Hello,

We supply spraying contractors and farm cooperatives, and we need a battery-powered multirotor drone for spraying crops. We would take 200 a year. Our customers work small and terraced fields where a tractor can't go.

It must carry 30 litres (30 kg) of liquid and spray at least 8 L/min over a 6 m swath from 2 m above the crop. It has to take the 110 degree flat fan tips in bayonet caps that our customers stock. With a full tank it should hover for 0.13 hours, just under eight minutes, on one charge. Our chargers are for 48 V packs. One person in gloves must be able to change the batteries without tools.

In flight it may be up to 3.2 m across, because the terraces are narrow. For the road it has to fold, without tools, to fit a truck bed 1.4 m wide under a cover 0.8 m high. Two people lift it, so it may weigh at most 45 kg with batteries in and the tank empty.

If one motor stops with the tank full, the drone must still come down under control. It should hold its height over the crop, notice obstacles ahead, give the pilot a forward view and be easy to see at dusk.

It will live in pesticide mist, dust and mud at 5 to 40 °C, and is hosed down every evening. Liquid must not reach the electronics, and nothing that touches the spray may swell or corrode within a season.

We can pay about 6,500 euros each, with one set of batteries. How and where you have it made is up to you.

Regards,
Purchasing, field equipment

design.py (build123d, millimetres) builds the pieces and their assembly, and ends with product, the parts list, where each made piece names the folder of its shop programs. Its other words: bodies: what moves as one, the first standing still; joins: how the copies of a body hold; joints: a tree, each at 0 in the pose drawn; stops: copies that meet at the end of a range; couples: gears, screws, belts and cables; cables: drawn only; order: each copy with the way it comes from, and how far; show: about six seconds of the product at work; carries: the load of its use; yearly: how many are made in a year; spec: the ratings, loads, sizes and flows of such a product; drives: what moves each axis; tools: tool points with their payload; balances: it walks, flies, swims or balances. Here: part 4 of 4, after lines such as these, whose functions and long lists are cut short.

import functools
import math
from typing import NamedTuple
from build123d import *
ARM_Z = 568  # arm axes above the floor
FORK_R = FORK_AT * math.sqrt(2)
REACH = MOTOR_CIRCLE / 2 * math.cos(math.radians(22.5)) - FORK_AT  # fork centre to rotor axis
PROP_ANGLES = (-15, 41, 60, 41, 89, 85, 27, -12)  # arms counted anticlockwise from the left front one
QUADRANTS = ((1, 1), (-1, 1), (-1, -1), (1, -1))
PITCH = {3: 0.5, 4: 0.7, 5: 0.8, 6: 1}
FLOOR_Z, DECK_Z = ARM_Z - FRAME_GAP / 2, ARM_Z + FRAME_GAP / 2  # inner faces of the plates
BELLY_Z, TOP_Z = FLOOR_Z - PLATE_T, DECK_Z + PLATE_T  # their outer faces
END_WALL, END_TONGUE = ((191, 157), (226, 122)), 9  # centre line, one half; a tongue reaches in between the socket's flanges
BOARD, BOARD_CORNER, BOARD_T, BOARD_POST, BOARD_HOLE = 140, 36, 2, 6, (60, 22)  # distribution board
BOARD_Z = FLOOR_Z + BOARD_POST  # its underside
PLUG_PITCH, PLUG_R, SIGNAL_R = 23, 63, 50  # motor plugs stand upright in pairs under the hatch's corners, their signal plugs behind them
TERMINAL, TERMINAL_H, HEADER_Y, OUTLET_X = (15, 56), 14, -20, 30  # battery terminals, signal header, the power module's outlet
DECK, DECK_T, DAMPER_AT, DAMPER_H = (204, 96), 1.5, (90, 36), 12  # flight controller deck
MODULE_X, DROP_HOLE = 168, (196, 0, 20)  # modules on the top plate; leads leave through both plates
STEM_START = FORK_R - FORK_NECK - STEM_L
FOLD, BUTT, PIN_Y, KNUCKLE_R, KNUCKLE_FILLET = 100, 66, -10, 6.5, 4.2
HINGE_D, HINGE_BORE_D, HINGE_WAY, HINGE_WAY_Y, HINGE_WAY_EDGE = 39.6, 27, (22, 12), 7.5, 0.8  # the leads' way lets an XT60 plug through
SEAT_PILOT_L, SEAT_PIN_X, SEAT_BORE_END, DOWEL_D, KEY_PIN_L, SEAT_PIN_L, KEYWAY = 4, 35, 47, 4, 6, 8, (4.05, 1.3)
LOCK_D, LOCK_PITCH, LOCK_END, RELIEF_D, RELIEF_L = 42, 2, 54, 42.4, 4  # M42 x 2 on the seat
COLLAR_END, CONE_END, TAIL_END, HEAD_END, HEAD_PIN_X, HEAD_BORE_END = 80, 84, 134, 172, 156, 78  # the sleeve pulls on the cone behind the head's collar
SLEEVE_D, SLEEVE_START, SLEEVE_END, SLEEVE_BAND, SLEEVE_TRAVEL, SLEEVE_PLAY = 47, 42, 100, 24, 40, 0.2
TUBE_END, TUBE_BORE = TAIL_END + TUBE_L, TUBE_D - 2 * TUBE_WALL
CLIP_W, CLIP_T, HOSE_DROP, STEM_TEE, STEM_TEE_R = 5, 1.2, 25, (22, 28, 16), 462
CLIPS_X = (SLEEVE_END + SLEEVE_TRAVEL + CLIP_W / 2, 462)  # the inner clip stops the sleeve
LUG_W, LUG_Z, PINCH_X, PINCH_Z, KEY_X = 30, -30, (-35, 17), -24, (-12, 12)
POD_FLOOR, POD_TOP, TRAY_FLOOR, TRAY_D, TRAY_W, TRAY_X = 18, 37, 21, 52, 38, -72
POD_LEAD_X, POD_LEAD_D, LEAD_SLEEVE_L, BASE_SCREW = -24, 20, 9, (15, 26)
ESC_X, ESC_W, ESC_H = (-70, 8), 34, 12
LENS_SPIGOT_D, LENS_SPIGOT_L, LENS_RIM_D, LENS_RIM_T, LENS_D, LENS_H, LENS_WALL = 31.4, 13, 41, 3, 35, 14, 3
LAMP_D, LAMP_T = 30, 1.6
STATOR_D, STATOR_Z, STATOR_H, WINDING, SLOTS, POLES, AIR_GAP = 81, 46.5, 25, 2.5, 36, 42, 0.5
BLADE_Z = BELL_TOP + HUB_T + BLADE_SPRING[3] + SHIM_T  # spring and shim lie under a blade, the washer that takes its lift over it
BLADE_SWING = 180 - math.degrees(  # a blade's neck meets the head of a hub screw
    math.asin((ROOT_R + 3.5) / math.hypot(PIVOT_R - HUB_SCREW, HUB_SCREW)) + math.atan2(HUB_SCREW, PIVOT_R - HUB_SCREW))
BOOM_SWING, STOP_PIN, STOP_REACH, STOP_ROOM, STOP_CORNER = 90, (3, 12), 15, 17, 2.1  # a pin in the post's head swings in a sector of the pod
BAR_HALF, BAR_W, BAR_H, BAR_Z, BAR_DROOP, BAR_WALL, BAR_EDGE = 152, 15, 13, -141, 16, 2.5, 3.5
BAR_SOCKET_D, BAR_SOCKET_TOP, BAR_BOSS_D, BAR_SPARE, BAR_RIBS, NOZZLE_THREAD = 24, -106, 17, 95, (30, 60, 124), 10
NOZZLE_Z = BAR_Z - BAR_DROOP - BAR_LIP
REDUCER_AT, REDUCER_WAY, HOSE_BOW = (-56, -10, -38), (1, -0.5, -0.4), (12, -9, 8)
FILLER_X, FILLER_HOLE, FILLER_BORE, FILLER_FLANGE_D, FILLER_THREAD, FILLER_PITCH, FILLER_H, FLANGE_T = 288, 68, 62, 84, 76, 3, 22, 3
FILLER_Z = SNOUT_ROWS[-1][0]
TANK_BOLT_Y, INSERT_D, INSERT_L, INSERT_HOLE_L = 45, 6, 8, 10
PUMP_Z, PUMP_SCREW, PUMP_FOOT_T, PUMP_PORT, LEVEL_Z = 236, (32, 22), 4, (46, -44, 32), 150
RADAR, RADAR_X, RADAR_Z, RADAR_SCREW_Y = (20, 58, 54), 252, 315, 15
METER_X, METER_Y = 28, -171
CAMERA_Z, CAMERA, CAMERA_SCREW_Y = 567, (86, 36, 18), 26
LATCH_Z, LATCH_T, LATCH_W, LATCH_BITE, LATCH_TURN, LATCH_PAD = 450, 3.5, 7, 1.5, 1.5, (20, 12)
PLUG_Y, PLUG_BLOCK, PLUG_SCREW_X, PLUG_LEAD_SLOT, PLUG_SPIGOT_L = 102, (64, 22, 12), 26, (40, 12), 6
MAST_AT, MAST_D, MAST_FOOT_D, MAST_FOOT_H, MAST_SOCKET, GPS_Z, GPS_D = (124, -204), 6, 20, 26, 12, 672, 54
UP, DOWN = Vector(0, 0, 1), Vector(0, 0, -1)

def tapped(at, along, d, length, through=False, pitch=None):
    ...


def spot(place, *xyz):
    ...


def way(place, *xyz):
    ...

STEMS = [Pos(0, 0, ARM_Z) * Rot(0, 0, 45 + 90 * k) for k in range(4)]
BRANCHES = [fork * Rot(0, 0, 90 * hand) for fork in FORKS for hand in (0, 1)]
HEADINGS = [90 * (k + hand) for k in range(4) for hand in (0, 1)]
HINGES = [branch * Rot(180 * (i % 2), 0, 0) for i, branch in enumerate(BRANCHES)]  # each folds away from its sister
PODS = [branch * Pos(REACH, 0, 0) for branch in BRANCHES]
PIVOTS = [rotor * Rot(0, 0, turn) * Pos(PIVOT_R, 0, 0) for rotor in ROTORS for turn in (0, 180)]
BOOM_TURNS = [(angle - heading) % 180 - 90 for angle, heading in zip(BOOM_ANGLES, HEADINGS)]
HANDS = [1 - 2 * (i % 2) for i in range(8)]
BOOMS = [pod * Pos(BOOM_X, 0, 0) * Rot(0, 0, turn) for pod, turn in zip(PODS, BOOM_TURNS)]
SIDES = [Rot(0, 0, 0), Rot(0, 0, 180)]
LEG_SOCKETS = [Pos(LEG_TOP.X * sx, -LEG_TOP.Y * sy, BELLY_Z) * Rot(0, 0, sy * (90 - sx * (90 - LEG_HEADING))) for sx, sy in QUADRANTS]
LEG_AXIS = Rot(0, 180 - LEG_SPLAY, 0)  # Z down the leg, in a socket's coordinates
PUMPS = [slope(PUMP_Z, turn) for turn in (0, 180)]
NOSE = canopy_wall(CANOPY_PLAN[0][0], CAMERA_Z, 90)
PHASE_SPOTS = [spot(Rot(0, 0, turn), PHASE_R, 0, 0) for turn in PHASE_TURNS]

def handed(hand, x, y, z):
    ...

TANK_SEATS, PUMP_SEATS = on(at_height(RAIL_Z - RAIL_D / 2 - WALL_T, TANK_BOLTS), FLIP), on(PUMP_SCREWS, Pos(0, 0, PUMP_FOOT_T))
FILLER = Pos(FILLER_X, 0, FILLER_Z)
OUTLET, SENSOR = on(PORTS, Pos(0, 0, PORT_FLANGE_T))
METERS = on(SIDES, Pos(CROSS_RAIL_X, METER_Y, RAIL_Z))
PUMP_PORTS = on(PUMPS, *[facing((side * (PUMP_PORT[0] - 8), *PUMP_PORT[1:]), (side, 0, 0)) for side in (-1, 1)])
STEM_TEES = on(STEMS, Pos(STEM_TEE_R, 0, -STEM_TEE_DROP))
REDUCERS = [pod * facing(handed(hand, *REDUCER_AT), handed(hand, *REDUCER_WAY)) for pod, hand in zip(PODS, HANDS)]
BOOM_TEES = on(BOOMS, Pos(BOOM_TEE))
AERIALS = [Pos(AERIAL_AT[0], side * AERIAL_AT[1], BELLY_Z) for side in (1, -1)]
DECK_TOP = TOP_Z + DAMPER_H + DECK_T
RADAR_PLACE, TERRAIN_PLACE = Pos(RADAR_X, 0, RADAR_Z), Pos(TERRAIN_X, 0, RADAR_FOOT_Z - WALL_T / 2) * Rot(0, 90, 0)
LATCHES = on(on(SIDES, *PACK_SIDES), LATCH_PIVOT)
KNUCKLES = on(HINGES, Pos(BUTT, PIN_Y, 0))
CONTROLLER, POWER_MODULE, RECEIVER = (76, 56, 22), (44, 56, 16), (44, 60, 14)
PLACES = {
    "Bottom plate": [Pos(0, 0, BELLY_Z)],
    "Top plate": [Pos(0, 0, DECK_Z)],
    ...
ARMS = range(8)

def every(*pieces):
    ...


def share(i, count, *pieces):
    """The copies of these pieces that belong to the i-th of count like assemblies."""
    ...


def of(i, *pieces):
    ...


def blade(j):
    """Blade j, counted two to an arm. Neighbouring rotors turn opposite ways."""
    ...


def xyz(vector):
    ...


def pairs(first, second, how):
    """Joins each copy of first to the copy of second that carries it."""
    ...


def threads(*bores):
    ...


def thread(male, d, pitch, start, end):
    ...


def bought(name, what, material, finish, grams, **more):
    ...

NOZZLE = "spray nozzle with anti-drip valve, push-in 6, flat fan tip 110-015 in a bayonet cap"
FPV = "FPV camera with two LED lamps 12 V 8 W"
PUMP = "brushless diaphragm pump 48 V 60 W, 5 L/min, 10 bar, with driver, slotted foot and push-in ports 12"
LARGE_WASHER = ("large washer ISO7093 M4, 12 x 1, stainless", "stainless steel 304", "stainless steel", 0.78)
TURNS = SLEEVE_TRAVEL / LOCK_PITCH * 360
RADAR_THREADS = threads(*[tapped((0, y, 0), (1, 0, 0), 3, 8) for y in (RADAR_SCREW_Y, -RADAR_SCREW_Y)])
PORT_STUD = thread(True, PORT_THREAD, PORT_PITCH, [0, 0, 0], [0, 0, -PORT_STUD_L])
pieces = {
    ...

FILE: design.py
    **bought("Receiver", "radio and video receiver 2.4 GHz, 12 V 3 W, on foam tape", "ABS case", "black plastic", 45),
    **bought("Damper", "silicone damper 11 x 12, tapped M3 at both ends", "silicone", "#3060c0 rubber", 2,
             threads=threads(tapped((0, 0, 0), UP, 3, 5), tapped((0, 0, DAMPER_H), DOWN, 3, 5))),
    **bought("Board post", "round spacer M3 x 6, bore 3.2, outside 6, nylon", "PA6", "white plastic", 0.2),
    **bought("Motor fuse", "surface-mount fuse 80 A, 75 V DC, blows within 0.5 s at 480 A", "ceramic and tinned copper", "white plastic", 2.5),
    **bought("Camera", FPV, "ABS case", "black plastic", 60, threads=threads(*[tapped((x, 0, 0), UP, 3, 8) for x in (CAMERA_SCREW_Y, -CAMERA_SCREW_Y)])),
    **bought("Head lamp", FPV, "PC", "chrome", 2),
    **bought("GPS antenna", "GNSS antenna with compass, 5 V 0.5 W", "ASA case", "white plastic", 35),
    **bought("Aerial", "whip aerial 2.4 GHz with bulkhead lead", "TPU", "black rubber", 14, threads=[thread(True, 6, 0.75, [0, 0, 0], [0, 0, 9])]),
    **bought("Aerial nut", "panel nut M6 x 0.75", "brass", "brass", 0.6, threads=[thread(False, 6, 0.75, [0, 0, 0], [0, 0, 3])]),
    **bought("Radar", "obstacle radar 24 GHz, 12 V 2 W", "PC case", "#b8b8ba plastic", 75, threads=RADAR_THREADS),
    **bought("Terrain radar", "terrain radar 24 GHz, 12 V 2 W", "PC case", "#b8b8ba plastic", 75, threads=RADAR_THREADS),
    **bought("Pump", PUMP, "PP head, aluminium motor", "black plastic", 370), **bought("Pump fitting", PUMP, "brass and acetal", "#2840c0 plastic", 9),
    **bought("Flow meter", "turbine flow meter 5 V, 0.3 to 8 L/min, push-in 12 to twice 8, with rail clip", "acetal", "black plastic", 40),
    **bought("Level sensor", "optical level sensor 5 V, M16 x 1.5", "polysulfone", "black plastic", 10, threads=[PORT_STUD]),
    **bought("Tank insert", "knurled heat-set insert M4 x 8 for a 6 mm hole", "brass", "brass", 1.2,
             threads=[thread(False, 4, PITCH[4], [0, 0, 0], [0, 0, -INSERT_L])]),
    **bought("Tank washer", *LARGE_WASHER), **bought("Pump washer", *LARGE_WASHER),
    **bought("Crush tube", "spacer tube 4.3 x 6 x 16", "stainless steel 304", "stainless steel", 1.7),
    **bought("Strainer", "filler strainer basket 64 x 45", "PP", "white plastic", 10), **bought("Vent valve", "umbrella vent valve 6", "silicone", "black rubber", 1),
    **bought("Outlet tee", "push-in branch tee M16 x 1.5, 12 mm hose, with screen", "acetal", "black plastic", 15, threads=[PORT_STUD]),
    **bought("Stem tee", "push-in Y fitting 8", "acetal", "#22306a plastic", 11), **bought("Boom tee", "push-in tee 6", "acetal", "black plastic", 5),
    **bought("Reducer", "push-in reducer 8 to 6", "acetal", "black plastic", 4),
    **bought("Nozzle body", NOZZLE, "acetal", "black plastic", 20, threads=[thread(True, NOZZLE_THREAD, 1, [0, 0, 0], [0, 0, BAR_H + 7])]),
    **bought("Nozzle cap", NOZZLE, "acetal", "#e0281e plastic", 8),
    **bought("Hose clip", "nylon hose clip 35 with eye 8", "PA66", "black plastic", 1.4, flexible=True),
    **bought("Cable tie", "cable tie 4.8 x 250, nylon, 220 N", "PA66", "black plastic", 1.5, flexible=True),
    **bought("Tee tie", "cable tie 2.5 x 160, nylon, 80 N", "PA66", "black plastic", 0.4, flexible=True),
    **bought("Branch wrap", "polyethylene foam wrapping band 3 mm", "foam", "#f4f4f6 plastic", 4),
    **bought("Stem wrap", "polyethylene foam wrapping band 3 mm, wide", "foam", "#f4f4f6 plastic", 5)}

bodies = {"frame": ["Bottom plate-1"], "cap": every("Filler cap", "Cap gasket", "Vent valve")}
joints = [{"name": "cap", "type": "screw", "on": "frame", "moves": "cap", "at": xyz(FILLER.position), "axis": [0, 0, 1], "pitch": FILLER_PITCH, "range": [0, 2160], "comes_out": True}]
stops, couples, squared, stowed = [], [], {}, {}
for i in ARMS:
    n, hand = i + 1, HANDS[i]
    branch, rotor, boom = f"branch {n}", f"rotor {n}", f"boom {n}"
    bodies[branch] = of(
        i, "Hinge head", "Hinge bush", "Sleeve ring", "Branch", "Branch pin", "Branch wrap", "Hose clip", "Reducer", "Pod", "Pinch screw", "Key screw", "Lead sleeve",
        "Speed controller", "Pod hood", "Hood screw", "Lens", "Lamp board", "Lens seal", "Motor base", "Phase grommet", "Base screw", "Bearing outer ring", "Distance ring",
        "Bore circlip", "Stator", "Boom plate", "Boom screw", "Boom spring")
    bodies[f"sleeve {n}"] = of(i, "Lock sleeve")
    bodies[rotor] = of(
        i, "Bell", "Magnet ring", "Motor shaft", "Bearing inner ring", "Bearing spacer", "Circlip", "Hub", "Hub screw", "Blade spring", "Blade shim", "Blade washer", "Hub strap",
        "Strap screw")
    bodies[boom] = of(i, "Post", "Stop pin", "Post pin", "Crossbar", "Boom tee", "Tee tie", "Nozzle body", "Nozzle cap")
    # A boom sprays at the stop where it is square to its branch. Before a branch folds, its sleeve is unscrewed and drawn back,
    # its blades are laid back along it and its boom is turned in line, to the other stop.
    squared[boom] = -BOOM_TURNS[i]
    stowed[n] = {f"lock {n}.turn": TURNS, rotor: 90 - (PROP_ANGLES[i] - HEADINGS[i]) % 180, boom: BOOM_SWING * hand - BOOM_TURNS[i]}
    flipped = (PROP_ANGLES[i] - HEADINGS[i]) % 360 >= 180
    joints += [
        {"name": f"fold {n}", "type": "hinge", "on": "frame", "moves": branch, "at": xyz(KNUCKLES[i].position), "axis": [0, 0, -hand], "range": [0, FOLD],
         "after": stowed[n], "holds_by": [of(i, "Hinge spring")[0], f"Hinge head-{n}"]},
        {"name": f"lock {n}", "type": "turn-slide", "on": branch, "moves": f"sleeve {n}", "at": xyz(spot(BRANCHES[i], BUTT, 0, 0)), "axis": xyz(way(BRANCHES[i], 1, 0, 0)),
         "range": [0, SLEEVE_TRAVEL], "holds_by": of(i, "Sleeve ring", "Lock sleeve")},
        {"name": rotor, "type": "hinge", "on": branch, "moves": rotor, "at": xyz(spot(PODS[i], 0, 0, STATOR_Z)), "axis": [0, 0, 1]},
        {"name": boom, "type": "hinge", "on": branch, "moves": boom, "at": xyz(spot(BOOMS[i], 0, 0, LUG_Z)), "axis": [0, 0, 1], "range": sorted((squared[boom], stowed[n][boom])),
         "holds_by": of(i, "Boom spring", "Post")}]
    couples.append({"follows": f"lock {n}.slide", "drive": f"lock {n}.turn", "ratio": LOCK_PITCH / 360, "between": of(i, "Lock sleeve", "Hinge seat")})
    stops += [{"joint": f"fold {n}", "at": at, "between": of(i, "Hinge head", "Hinge seat")} for at in (0, FOLD)]
    stops += [{"joint": f"lock {n}.slide", "at": at, "between": [f"Lock sleeve-{n}", other]} for at, other in ((0, f"Hinge head-{n}"), (SLEEVE_TRAVEL, f"Hose clip-{2 * i + 1}"))]
    stops += [{"joint": boom, "at": at, "between": of(i, "Stop pin", "Pod")} for at in (squared[boom], stowed[n][boom])]
    for j in (2 * i, 2 * i + 1):
        name = f"blade {j + 1}"
        bodies[name] = [blade(j), f"Blade bush-{j + 1}"]
        stowed[n][name] = 85 if flipped == j % 2 else -85
        joints.append({"name": name, "type": "hinge", "on": rotor, "moves": name, "at": xyz(spot(PIVOTS[j], 0, 0, BLADE_Z)), "axis": [0, 0, 1],
                       "range": [-round(BLADE_SWING), round(BLADE_SWING)], "holds_by": [f"Blade shim-{j + 1}", blade(j)]})
for k, place in enumerate(LATCHES):
    name, pair = f"latch {k + 1}", [f"Battery latch-{k + 1}", f"Battery-{k // 2 + 1}"]
    bodies[name] = pair[:1]
    joints.append({"name": name, "type": "hinge", "on": "frame", "moves": name, "at": xyz(place.position), "axis": xyz(way(place, 0, -1, 0)), "range": [0, LATCH_TURN], "holds_by": pair})
    stops += [{"joint": name, "at": at, "between": pair} for at in (0, LATCH_TURN)]

joins = [
    *pairs("Motor fuse", "Distribution board", "glue"),  # soldered
    *pairs("Clinch nut", "Canopy bracket", "press"), *pairs("Flight controller", "Deck", "glue"), *pairs("Power module", "Top plate", "glue"),
    *pairs("Receiver", "Top plate", "glue"), *pairs("Mast", "Mast foot", "glue"), *pairs("GPS antenna", "Mast", "glue"),
    *pairs("Battery", "Battery socket", "press"), *pairs("Battery latch", "Battery guide", "snap"), *pairs("Skid pad", "Skid", "press"), *pairs("Coaming", "Top plate", "snap"),
    *pairs("Rail tee", "Side rail", "glue"), *[[f"Rail tee-{t}", f"Cross rail-{r}", "glue"] for t, r in ((1, 1), (2, 2), (3, 2), (4, 1))],
    *[join for half in ("Leg clamp upper", "Leg clamp lower") for tube in ("Skid", "Side rail") for join in pairs(half, tube, "clamp")],
    *pairs("Tank insert", "Tank", "press"), *pairs("Filler neck", "Tank", "weld"), *pairs("Port boss", "Tank", "weld"),
    *pairs("Vent valve", "Filler cap", "snap"), *pairs("Cap gasket", "Filler cap", "press"), *pairs("Strainer", "Filler neck", "rests"),
    *pairs("Flow meter", "Cross rail", "clamp"),
    *pairs("Stem wrap", "Stem", "tie"), *pairs("Cable tie", "Stem wrap", "tie"), *pairs("Cable tie", "Stem tee", "tie"), *pairs("Branch wrap", "Branch", "tie"),
    *pairs("Hinge seat", "Fork", "press"), *pairs("Key pin", "Fork", "press"), *pairs("Seat pin", "Fork", "press"), *pairs("Hinge bush", "Hinge head", "press"),
    *pairs("Sleeve ring", "Hinge head", "snap"), *pairs("Bore circlip", "Motor base", "snap"), *pairs("Stop pin", "Post", "press"),
    *[[f"Blade bush-{j + 1}", blade(j), "glue"] for j in range(len(PIVOTS))],
    *pairs("Branch", "Hinge head", "glue"), *pairs("Branch pin", "Hinge head", "press"), *pairs("Hose clip", "Branch", "clamp"), *pairs("Pod", "Branch", "clamp"),
    *pairs("Speed controller", "Pod", "glue"), *pairs("Lamp board", "Lens", "glue"), *pairs("Stator", "Motor base", "glue"), *pairs("Magnet ring", "Bell", "glue"),
    *pairs("Bearing outer ring", "Motor base", "press"), *pairs("Bearing inner ring", "Motor shaft", "press"), *pairs("Motor shaft", "Bell", "press"),
    *pairs("Circlip", "Motor shaft", "snap"), *pairs("Crossbar", "Post", "glue"), *pairs("Post pin", "Post", "press"),
    *pairs("Tee tie", "Crossbar", "tie"), *pairs("Tee tie", "Boom tee", "tie"), *pairs("Wall grommet", "End wall", "snap"),
    *pairs("Phase grommet", "Motor base", "press"), *pairs("Lead sleeve", "Pod", "press"), *pairs("Lens seal", "Lens", "snap"), *pairs("Lens seal", "Branch", "press"),
    *[[name, plate, "snap"] for k, plate in enumerate(("Bottom plate-1", "Top plate-1")) for name in share(k, 2, "Plate grommet")]]


# ---------------------------------------------------------------- order of assembly
def put(names, direction=UP, travel=40, **more):
    return {"put": [names] if isinstance(names, str) else names, "from": xyz(direction), "travel": travel, **more}


def each(piece, local=(0, 0, 1), travel=40, only=None):
    """One step for each copy, which comes in along its own axis."""
    return [put(name, way(place, *local), travel) for name, place in zip(every(piece), PLACES[piece]) if only is None or name in only]


def first(*names):
    return {"put": list(names)}


def wound(piece):
    return {"put": every(piece), "in_place": "wound"}


frame_steps = [
    first("Bottom plate-1"), put(share(0, 2, "Plate grommet"), UP, 10), put(every("End wall")), *each("Stem socket", (1, 0, 0), 90), put(every("Battery guide")),
    put(every("Mast foot")), put(every("Spacer")), put(every("Bottom screw"), DOWN), put(every("Bay wall")),
    *each("Wall grommet", travel=10), put(every("Aerial"), DOWN), put(every("Aerial nut")),
    put(every("Board stud"), DOWN), put(every("Board post")),
    {"group": "board", "steps": [first("Distribution board-1"), put(every("Motor fuse"))]}, put("@board", UP, 60), put(every("Board nut")),
    {"group": "top", "steps": [
        first("Top plate-1"), put(share(1, 2, "Plate grommet"), UP, 10), put("Coaming-1", UP, 15), put(every("Battery socket")), put(every("Socket screw"), DOWN),
        put(every("Damper")), put(every("Damper screw")[:4], DOWN)]},
    put("@top"), put(every("Top screw")),
    *[step for k in range(4) for step in (
        {"group": f"bracket {k + 1}", "steps": [first(f"Canopy bracket-{k + 1}"), *each("Clinch nut", travel=8, only=share(k, 4, "Clinch nut"))]}, put(f"@bracket {k + 1}"))],
    put(every("Bracket screw")), put(every("Power module", "Receiver"))]

gear_steps = []
for side, corners in enumerate(((2, 3), (0, 1))):
    sockets = [share(k, 4, "Leg socket", "Leg bolt", "Leg nut") for k in corners]
    steps = [first(f"Skid-{side + 1}"), *[{"put": [pad], "along": f"Skid-{side + 1}"} for pad in share(side, 2, "Skid pad")]]
    for k, names in zip(corners, sockets):
        steps += [put(names[0], way(LEG_SOCKETS[k] * LEG_AXIS, 0, 0, -1), 60), *each("Leg bolt", only=names), *each("Leg nut", only=names)]
    gear_steps += [{"group": f"skid {side + 1}", "steps": steps}, put(f"@skid {side + 1}", DOWN)]
gear_steps.append(put(every("Leg socket screw"), DOWN, 20))

tank_steps = [
    {"group": "tank", "steps": [
        first("Tank-1"), *each("Tank insert", travel=10), put("Filler neck-1"), *each("Port boss"), *each("Port seal"), *each("Level sensor"), put("Outlet tee-1", DOWN),
        put("Strainer-1", UP, 80), {"group": "cap", "steps": [first("Filler cap-1"), put("Cap gasket-1", DOWN), put("Vent valve-1", DOWN)]}, put("@cap")]},
    put("@tank", DOWN, 520),
    {"group": "rails", "steps": [
        first("Cross rail-1"), put("Flow meter-1", (0, -1, 0), 60), put("Rail tee-1", (0, -1, 0)), put("Rail tee-4", (0, 1, 0)),
        put(every("Side rail"), (-1, 0, 0), 120),
        {"group": "rear rail", "steps": [first("Cross rail-2"), put("Flow meter-2", (0, 1, 0), 60), put("Rail tee-2", (0, -1, 0)), put("Rail tee-3", (0, 1, 0))]},
        put("@rear rail", (-1, 0, 0), 120)]},
    put("@rails", DOWN, 300),
    *each("Leg clamp upper", travel=20), *each("Leg clamp lower", (0, 0, -1), 20), *each("Clamp screw", travel=22),
    put(every("Crush tube"), DOWN, 20),
    {"group": "radar", "steps": [first("Radar bracket-1"), put("Radar-1", (1, 0, 0)), put(share(0, 2, "Radar screw"), (-1, 0, 0), 12)]}, put("@radar", DOWN, 80),
    {"group": "terrain radar", "steps": [first("Terrain bracket-1"), put("Terrain radar-1", DOWN), put(share(1, 2, "Radar screw"), UP, 12)]}, put("@terrain radar", DOWN),
    put(every("Tank washer"), DOWN), put(every("Tank bolt"), DOWN),  # the bolts go in while the tees' glue is wet, so that the tank sets the cross rails' distance
    *[put(share(k, 2, "Pump", "Pump fitting"), way(PUMPS[k], 0, 0, 1)) for k in range(2)],
    *[put(name, way(seat, side, 0, 0), 15) for name, seat, (side, _) in zip(every("Pump washer"), PUMP_SEATS, 2 * QUADRANTS)], *each("Pump screw")]

arm_steps = []
for k, stem in enumerate(STEMS):
    names = share(k, 4, "Key pin", "Hinge seat", "Seat pin")
    arm_steps += [
        put(f"Stem-{k + 1}", way(stem, 1, 0, 0), 100),
        {"group": f"fork {k + 1}", "steps": [
            first(f"Fork-{k + 1}"), *each("Key pin", travel=10, only=names), *each("Hinge seat", (1, 0, 0), only=names), *each("Seat pin", (0, 0, -1), 10, names)]},
        put(f"@fork {k + 1}", way(stem, 1, 0, 0), 70)]
arm_steps += [put(every("Root bolt", "Fork bolt"), UP, 70), put(every("Root nut", "Fork nut"), DOWN, 15)]
for i in ARMS:
    out, up = way(HINGES[i], 1, 0, 0), way(HINGES[i], 0, 0, 1)
    arm_steps += [
        {"group": f"head {i + 1}", "steps": [
            first(*of(i, "Hinge head")), put(of(i, "Hinge bush"), up), put(of(i, "Sleeve ring"), out, 90),
            *[put(spring, up, 20) for spring in of(i, "Hinge spring")]]},
        put(of(i, "Hinge shim"), out, 15), put(f"@head {i + 1}", out), put(of(i, "Hinge pin"), up),
        put(of(i, "Lock sleeve"), out, 140), put(of(i, "Branch"), out, 60), put(of(i, "Branch pin"))]  # the sleeve goes on before the tube, whose pin may stand proud
for i in ARMS:
    out, lower, upper = way(BRANCHES[i], 1, 0, 0), *[[f"Bearing {ring} ring-{2 * i + n}" for ring in ("outer", "inner")] for n in (1, 2)]
    arm_steps += [
        put(of(i, "Hose clip"), out, 480),
        put(of(i, "Pod"), out, 130), *each("Key screw", travel=10, only=of(i, "Key screw")), put(of(i, "Pinch screw"), way(PODS[i], 0, 1, 0)),
        put(of(i, "Lead sleeve")), put(of(i, "Speed controller")), put(of(i, "Pod hood")), put(of(i, "Hood screw")),
        {"group": f"motor {i + 1}", "steps": [
            first(*of(i, "Motor base")), put(of(i, "Phase grommet")), put(upper, DOWN), put(of(i, "Distance ring", "Bearing spacer"), DOWN), put(lower, DOWN),
            put(of(i, "Bore circlip"), DOWN, 10), put(of(i, "Stator")),
            {"group": f"bell {i + 1}", "steps": [first(*of(i, "Bell")), put(of(i, "Motor shaft"), UP, 50), put(of(i, "Magnet ring"), DOWN, 50)]},
            put(f"@bell {i + 1}", UP, 50), put(of(i, "Circlip"), DOWN, 10)]},
        put(f"@motor {i + 1}"), put(of(i, "Base screw"), DOWN),
        {"group": f"lamp {i + 1}", "steps": [first(*of(i, "Lens")), put(of(i, "Lens seal"), -out, 12), put(of(i, "Lamp board"), -out, 10)]}, put(f"@lamp {i + 1}", out, 25)]

boom_steps = [
    *[step for i in ARMS for step in (
        {"group": f"post {i + 1}", "steps": [first(*of(i, "Post")), *each("Stop pin", travel=12, only=of(i, "Stop pin")), put(of(i, "Boom spring"), UP, 10)]},
        put(f"@post {i + 1}", DOWN, 15))],
    put(every("Boom plate"), DOWN, 110), put(every("Boom screw"), DOWN, 15),
    put(every("Crossbar"), DOWN), *each("Post pin", travel=30), put(every("Nozzle body", "Nozzle cap"), DOWN),
    wound("Branch wrap"), wound("Stem wrap"), put(every("Stem tee"), DOWN), {"put": every("Cable tie"), "in_place": "tied"}, put(every("Reducer"), DOWN),
    *each("Boom tee", (-1, 0, 0)), {"put": every("Tee tie"), "in_place": "tied"}]

last_steps = [  # all leads are plugged into the board from above, through the open hatch, before the deck covers it
    put(every("Deck")), put(every("Damper screw")[4:]), put(every("Flight controller")),
    {"group": "canopy", "steps": [first("Canopy-1"), put(every("Camera", "Head lamp"), way(NOSE, 0, 0, 1)), *each("Camera screw", travel=12)]},
    put("@canopy", UP, 120), *each("Canopy screw", travel=12), put("Mast-1"), put("GPS antenna-1"),
    put(every("Hub")), put(every("Hub screw")), put(every("Blade spring")), put(every("Blade shim")),
    *[step for j in range(len(PIVOTS)) for step in ({"group": f"blade {j + 1}", "steps": [first(blade(j)), put(f"Blade bush-{j + 1}", UP, 15)]}, put(f"@blade {j + 1}"))],
    put(every("Blade washer")), put(every("Hub strap")), put(every("Strap screw")),
    *[put(share(k, 2, "Battery", "Battery handle", "Battery latch"), UP, 330) for k in range(2)]]


# ---------------------------------------------------------------- leads and hoses
SLACK_STEP, SLACK_SWAY, SLACK_BOWS = 40, 10, 7  # 40 mm of slack; folding draws out 31


def run(body, place, *points):
    """Points of a cable's way, each (x, y, z, and its direction there) in the coordinates of place."""
    return [[body, xyz(spot(place, *p[:3])), xyz(way(place, *p[3:]).normalized())] for p in points]


def cable(d, finish, *runs):
    return {"d": d, "finish": finish, "through": [point for part in runs for point in part]}


def through_arm(i, high):
    """The way from a stem's mouth to the pod, that high above the axis: wide of the cross bolts, through the folding joint, and snaking behind it."""
    side, z = -HANDS[i], high * HANDS[i]
    slack = [(HEAD_END + k * SLACK_STEP, SLACK_SWAY * (-1) ** k, z, 1, 0, 0) for k in range(1, SLACK_BOWS + 1)]
    return [*run("frame", STEMS[i // 2], *[(x, side * y, high, 1, 0, 0) for x, y in ((STEM_START, 12), (FORK_R - 140, 12), (FORK_R - 95, 9), (FORK_R - 45, 9))]),
            *run("frame", HINGES[i], (12, 0, z, 1, 0.45, 0), (SEAT_BORE_END, HINGE_WAY_Y, z, 1, 0, 0), (LOCK_END, HINGE_WAY_Y, z, 1, 0, 0)),
            *run(f"branch {i + 1}", HINGES[i], (HEAD_BORE_END, HINGE_WAY_Y, z, 1, 0, 0), (HEAD_END, HINGE_WAY_Y, z, 1, 0, 0), *slack)]


# Supply rails:
#   48 V, 190 A in laden hover and 470 A at full thrust: two 16 Ah packs in parallel, each through its socket and two 4 AWG leads to 350 A terminals
#     of the distribution board. Switching both packs off, or pulling them, cuts all drives; the controllers also stop when the flight controller disarms them.
#   12 V 3 A and 5 V 3 A: the power module, fed from a fused outlet of the distribution board.
# Each rotor motor: its 80 A controller in the pod, by three 12 AWG phase leads; no brake or encoder. The controller: two 12 AWG leads
#   from an XT60 outlet of the board, behind its 80 A fuse, and a signal pair from the socket behind it, all in one braided sleeve against chafing, which isn't drawn.
#   Each tip lamp: its controller's 12 V output.
# Each pump: its own driver, by a three-core lead from a fused MR30 outlet of the board. Signals reach the board by one harness from the flight controller.
# Camera and obstacle radar: the power module's hub. Terrain radar, flow meters, level sensor and antenna: the flight controller. Aerials: the receiver.
#   One harness from the power module by way of the flight controller to the receiver carries 12 V, 5 V, CAN and the video line.
LEAD_BLACK, LEAD_RED, HOSE, WORLD = "black rubber", "#c02020 rubber", "#e8e6e0 plastic", Pos()
BOARD_TOP = BOARD_Z + BOARD_T
cables = []

for i in ARMS:
    branch, boom, side = f"branch {i + 1}", f"boom {i + 1}", 2 * (i % 2) - 1
    stem, pod = STEMS[i // 2], PODS[i]
    upper, lower = spot(REDUCERS[i], 0, 0, 18), spot(BOOM_TEES[i], 0, 0, 17)
    bow = (upper + lower) / 2 + way(pod, *handed(HANDS[i], *HOSE_BOW))
    cables += [
        *[cable(4, colour,
                run("frame", stem, *[(PLUG_R, side * PLUG_PITCH / 2 + pole * 3.6, BOARD_TOP + high - ARM_Z, 0, 0, 1) for high in (10, 22)],
                    (PLUG_R + 13, side * PLUG_PITCH / 2 + pole * 3.6, 19, 1, 0, 0)),
                through_arm(i, pole * 2.2), run(branch, pod, (POD_LEAD_X - 30, pole * 2.2, pole * 2.2 - 6, 1, 0, 0), (POD_LEAD_X, pole * 2.2, TRAY_FLOOR, 0, 0, 1)))
          for pole, colour in ((1, LEAD_RED), (-1, LEAD_BLACK))],
        cable(2.5, "#d0d0d0 rubber",
              run("frame", stem, (SIGNAL_R, side * PLUG_PITCH / 2, BOARD_TOP + 8 - ARM_Z, 0, 0, 1), (PLUG_R + 4, side * (PLUG_PITCH - 1), 12, 1, side * 0.2, 0.2)),
              through_arm(i, 6), run(branch, pod, (POD_LEAD_X - 30, 0, 2, 1, 0, 0), (POD_LEAD_X - 5.5, 0, TRAY_FLOOR, 0, 0, 1))),
        *[cable(4, "#b03020 rubber", run(branch, pod, (ESC_X[1], p.Y, TRAY_FLOOR + 3, 1, 0, 0), (p.X, p.Y, POD_TOP + 1, 0, 0, 1), (p.X, p.Y, STATOR_Z, 0, 0, 1))) for p in PHASE_SPOTS],
        cable(2.5, LEAD_BLACK, run(branch, pod, (POD_LEAD_X + 5.5, 0, TRAY_FLOOR, 0, 0, -1), (POD_LEAD_X + 22, 0, 0, 1, 0, 0), (TUBE_END - REACH - LENS_SPIGOT_L - LAMP_T, 0, 0, 1, 0, 0))),
        cable(8, HOSE, run("frame", STEM_TEES[i // 2], (18, side * 7, 0, 1, 0, 0), (75, side * 12, -12, 1, side * 0.15, -0.1)),
              run(branch, BRANCHES[i], (CLIPS_X[0], 0, -HOSE_DROP, 1, 0, 0), (sum(CLIPS_X) / 2, 0, -48, 1, 0, 0), (CLIPS_X[1], 0, -HOSE_DROP, 1, 0, 0)),
              run(branch, REDUCERS[i], (0, 0, -18, 0, 0, 1))),
        cable(6, HOSE, run(branch, REDUCERS[i], (0, 0, 18, 0, 0, 1)), run(branch, WORLD, (*bow, *(lower - upper))), run(boom, BOOM_TEES[i], (0, 0, 17, 0, 0, -1))),
        *[cable(6, HOSE, run(boom, BOOM_TEES[i], (0, end * 17, 0, 0, end, 0)),
                run(boom, BOOMS[i], (-6, end * (BAR_HALF - 45), BAR_SOCKET_TOP, 0.1, end, 0), (0, end * BAR_HALF, NOZZLE_Z + BAR_H + 7, 0, 0, -1))) for end in (1, -1)]]
for k, side in enumerate(SIDES):
    inlet, outlet = PUMP_PORTS[2 * k:2 * k + 2]
    near, far = STEM_TEES[3 - 2 * k], STEM_TEES[2 * k]
    cables += [
        *[cable(9, colour, run("frame", side, (pole * 10, PLUG_Y, TOP_Z - PLUG_SPIGOT_L + 4, 0, 0, -1), (pole * TERMINAL[0], TERMINAL[1] + 16, BOARD_TOP + TERMINAL_H - 2, 0, -1, 0),
                               (pole * TERMINAL[0], TERMINAL[1] + 8, BOARD_TOP + TERMINAL_H - 2, 0, -1, 0))) for pole, colour in ((1, LEAD_RED), (-1, LEAD_BLACK))],
        cable(12, HOSE, run("frame", side, (-22, 0, OUTLET.position.Z - 13, -1, 0, 0), (-100, -75, 95, -0.2, -1, 0.7)), run("frame", inlet, (0, 0, 16, 0, 0, -1))),
        cable(12, HOSE, run("frame", outlet, (0, 0, 16, 0, 0, 1)), run("frame", METERS[k], (METER_X - 70, 0, -95, 1, 0, 0.25), (METER_X, 0, -26, 0, 0, 1))),
        cable(8, HOSE, run("frame", METERS[k], (METER_X, -8, 26, 0, 0, 1), (METER_X - 14, -38, 160, 0, -0.3, 1)), run("frame", near, (-18, 0, 0, 1, 0, 0))),
        cable(8, HOSE, run("frame", METERS[k], (METER_X, 8, 26, 0, 0, 1)),
              run("frame", side, (262, -105, 440, -0.1, 0.5, 1), (226, 0, 512, 0, 1, 0), (252, 120, 522, 0.3, 1, 0.1)), run("frame", far, (-18, 0, 0, 1, 0, 0))),
        cable(5, LEAD_BLACK, run("frame", PUMPS[k], (0, 40, PUMP_PORT[2], 0, 1, 0)),
              run("frame", side, (40, -240, 312, 1, -0.1, 0.6), (140, -228, 420, 0.6, 0.5, 1), (190, -60, 500, 0.1, 1, 0.1), (DROP_HOLE[0], -4, BELLY_Z, 0, 0, 1),
                  (150, 0, 572, -1, 0, 0), (BOARD / 2, 0, BOARD_Z + 5, -1, 0, 0))),
        cable(3, LEAD_BLACK, run("frame", METERS[k], (METER_X - 6, 18, 5, 0, 1, 0)),
              run("frame", side, (256, -95, 380, 0, 0.2, 1), (232, -66, 496, -0.6, 0.6, 0.5), (DROP_HOLE[0] + 3, 3, BELLY_Z, 0, 0, 1), (DROP_HOLE[0] + 3, 3, TOP_Z, 0, 0, 1),
                  (MODULE_X, 14, DECK_TOP + 10, -1, 0.2, 0), (CONTROLLER[0] / 2, 20, DECK_TOP + 10, -1, 0, 0))),
        cable(2, LEAD_BLACK, run("frame", AERIALS[k], (0, 0, 9, 0, 0, 1), (6, (2 * k - 1) * 14, 53.5, 0, 2 * k - 1, 0)),
              run("frame", WORLD, (-140, (1 - 2 * k) * 170, TOP_Z + 1.5, 0, 2 * k - 1, 0), (14 - MODULE_X, (1 - 2 * k) * RECEIVER[1] / 2, TOP_Z + 6, 0, 2 * k - 1, 0)))]
cables += [
    cable(6, "#d0d0d0 rubber", run("frame", WORLD, (0, -CONTROLLER[1] / 2, DECK_TOP + 10, 0, -1, 0), (0, -53, DECK_TOP + 2, 0, -0.2, -1), (0, -51, DECK_Z, 0, 0.3, -1), (0, HEADER_Y, BOARD_Z + 10, 0, 0, -1))),
    cable(5, LEAD_RED, run("frame", WORLD, (OUTLET_X, 0, BOARD_Z + 12, 0, 0, 1), (62, 8, DECK_Z + 6, 0.3, 0, 1), (90, 8, DECK_TOP + 14, 1, 0, 0), (MODULE_X - 36, 8, TOP_Z + 9, 1, 0, 0))),
    cable(4, LEAD_BLACK, run("frame", WORLD, (MODULE_X - 36, -14, TOP_Z + 9, -1, 0, 0), (100, -14, DECK_TOP + 10, -1, 0, 0), (CONTROLLER[0] / 2, -14, DECK_TOP + 10, -1, 0, 0))),
    cable(4, LEAD_BLACK, run("frame", WORLD, (36 - MODULE_X, 0, TOP_Z + 8, 1, 0, 0), (-100, 0, DECK_TOP + 10, 1, 0, 0), (-CONTROLLER[0] / 2, 0, DECK_TOP + 10, 1, 0, 0))),
    cable(4, LEAD_BLACK, run("frame", NOSE, (0, 0, 0, 0, 0, -1)),
          run("frame", WORLD, (END_WALL[-1][0] - 4, 0, ARM_Z, -1, 0, 0), (DROP_HOLE[0] + 2, -4, TOP_Z, 0, 0, 1), (MODULE_X + 8, -8, TOP_Z + 11, -1, 0, 0))),
    cable(2.5, LEAD_BLACK, run("frame", WORLD, (MAST_AT[0] + 19, MAST_AT[1] + 19, GPS_Z + 5, 1, 1, -0.3), (156, -204, 625, 0, 0, -1), (155, -192, TOP_Z + 1.5, -0.1, 1, 0),
                               (152, -176, TOP_Z + 1.5, -0.3, 1, 0), (112, -70, DECK_TOP + 6, -0.6, 1, 0.2), (CONTROLLER[0] / 2, -22, DECK_TOP + 10, -1, 0, 0))),
    cable(3, LEAD_BLACK, run("frame", RADAR_PLACE, (RADAR[0] / 2, RADAR[1] / 2, 0, 0, 1, 0)),
          run("frame", WORLD, (258, 75, 380, 0, 0.1, 1), (232, 66, 496, -0.6, -0.6, 0.5), (DROP_HOLE[0] - 3, 5, BELLY_Z, 0, 0, 1), (DROP_HOLE[0] - 3, 5, TOP_Z, 0, 0, 1),
              (MODULE_X + 8, 12, TOP_Z + 10, -1, 0, 0))),
    cable(3, LEAD_BLACK, run("frame", SENSOR, (0, 0, 14, 0, 0, 1)),
          run("frame", WORLD, (-252, -68, 300, -0.15, 0, 1), (-232, -40, 440, 0.3, 0.35, 1), (3 - DROP_HOLE[0], -4, BELLY_Z, 0, 0, 1), (3 - DROP_HOLE[0], -4, TOP_Z, 0, 0, 1),
              (-MODULE_X, -8, DECK_TOP + 10, 1, 0, 0), (-CONTROLLER[0] / 2, -10, DECK_TOP + 10, 1, 0, 0))),
    cable(3, LEAD_BLACK, run("frame", TERRAIN_PLACE, (RADAR[0] / 2, RADAR[1] / 2, 0, 0, 1, 0)),
          run("frame", WORLD, (-256, 66, 320, 0.1, 0, 1), (-232, 40, 440, 0.3, -0.35, 1), (4.5 - DROP_HOLE[0], 1, BELLY_Z, 0, 0, 1), (4.5 - DROP_HOLE[0], 1, TOP_Z, 0, 0, 1),
              (-MODULE_X, 8, DECK_TOP + 10, 1, 0, 0), (-CONTROLLER[0] / 2, 10, DECK_TOP + 10, 1, 0, 0)))]

SPIN = {f"rotor {i + 1}": (1 if i % 2 else -1) * 2160 for i in ARMS}
STOW = {joint: SPIN.get(joint, 0) + value for arm in stowed.values() for joint, value in arm.items()}
NEST = [{f"fold {i + 1}": angle for i in ARMS[hand::2]} for hand, angle in enumerate((FOLD, 180 - FOLD))]  # on each side one branch lies before the other
product = {
    "name": "Eight-rotor crop spraying drone, 30 L",
    "yearly": 200,
    "pieces": pieces,
    "bodies": bodies,
    "joins": joins,
    "joints": joints,
    "stops": stops,
    "couples": couples,
    "drives": [{"joint": f"rotor {i + 1}", "by": of(i, "Stator", "Magnet ring"), "rated": 3.75, "peak": 5.5, "speed": 4260 * 6, "brake": False} for i in ARMS],
    "tools": [{"on": "Tank-1", "at": [0, 0, 310], "payload_kg": 30}],
    "balances": True,
    "cables": cables,
    "order": [*frame_steps, *gear_steps, *tank_steps, *arm_steps, *boom_steps, *last_steps],
    "carries": [{"on": ["Tank-1"], "newtons": 300}],
    "show": [
        {"light": True, "seconds": 0.2}, {"move": squared, "seconds": 0.4}, {"move": SPIN, "seconds": 3, "steady": True}, {"move": STOW, "seconds": 1.2},
        *[{"move": m, "seconds": 0.9} for m in NEST]],
    "spec": {
        "grams": 36000,
        "volts": 48, "watts": 9200, "run_hours": 0.13,
        "flows": [{"of": "water", "bar": 0.04, "in": [FILLER_X - 80, 0, FILLER_Z - 60], "out": xyz(spot(OUTLET, 18, 0, 13)), "bore": 8}]},
}
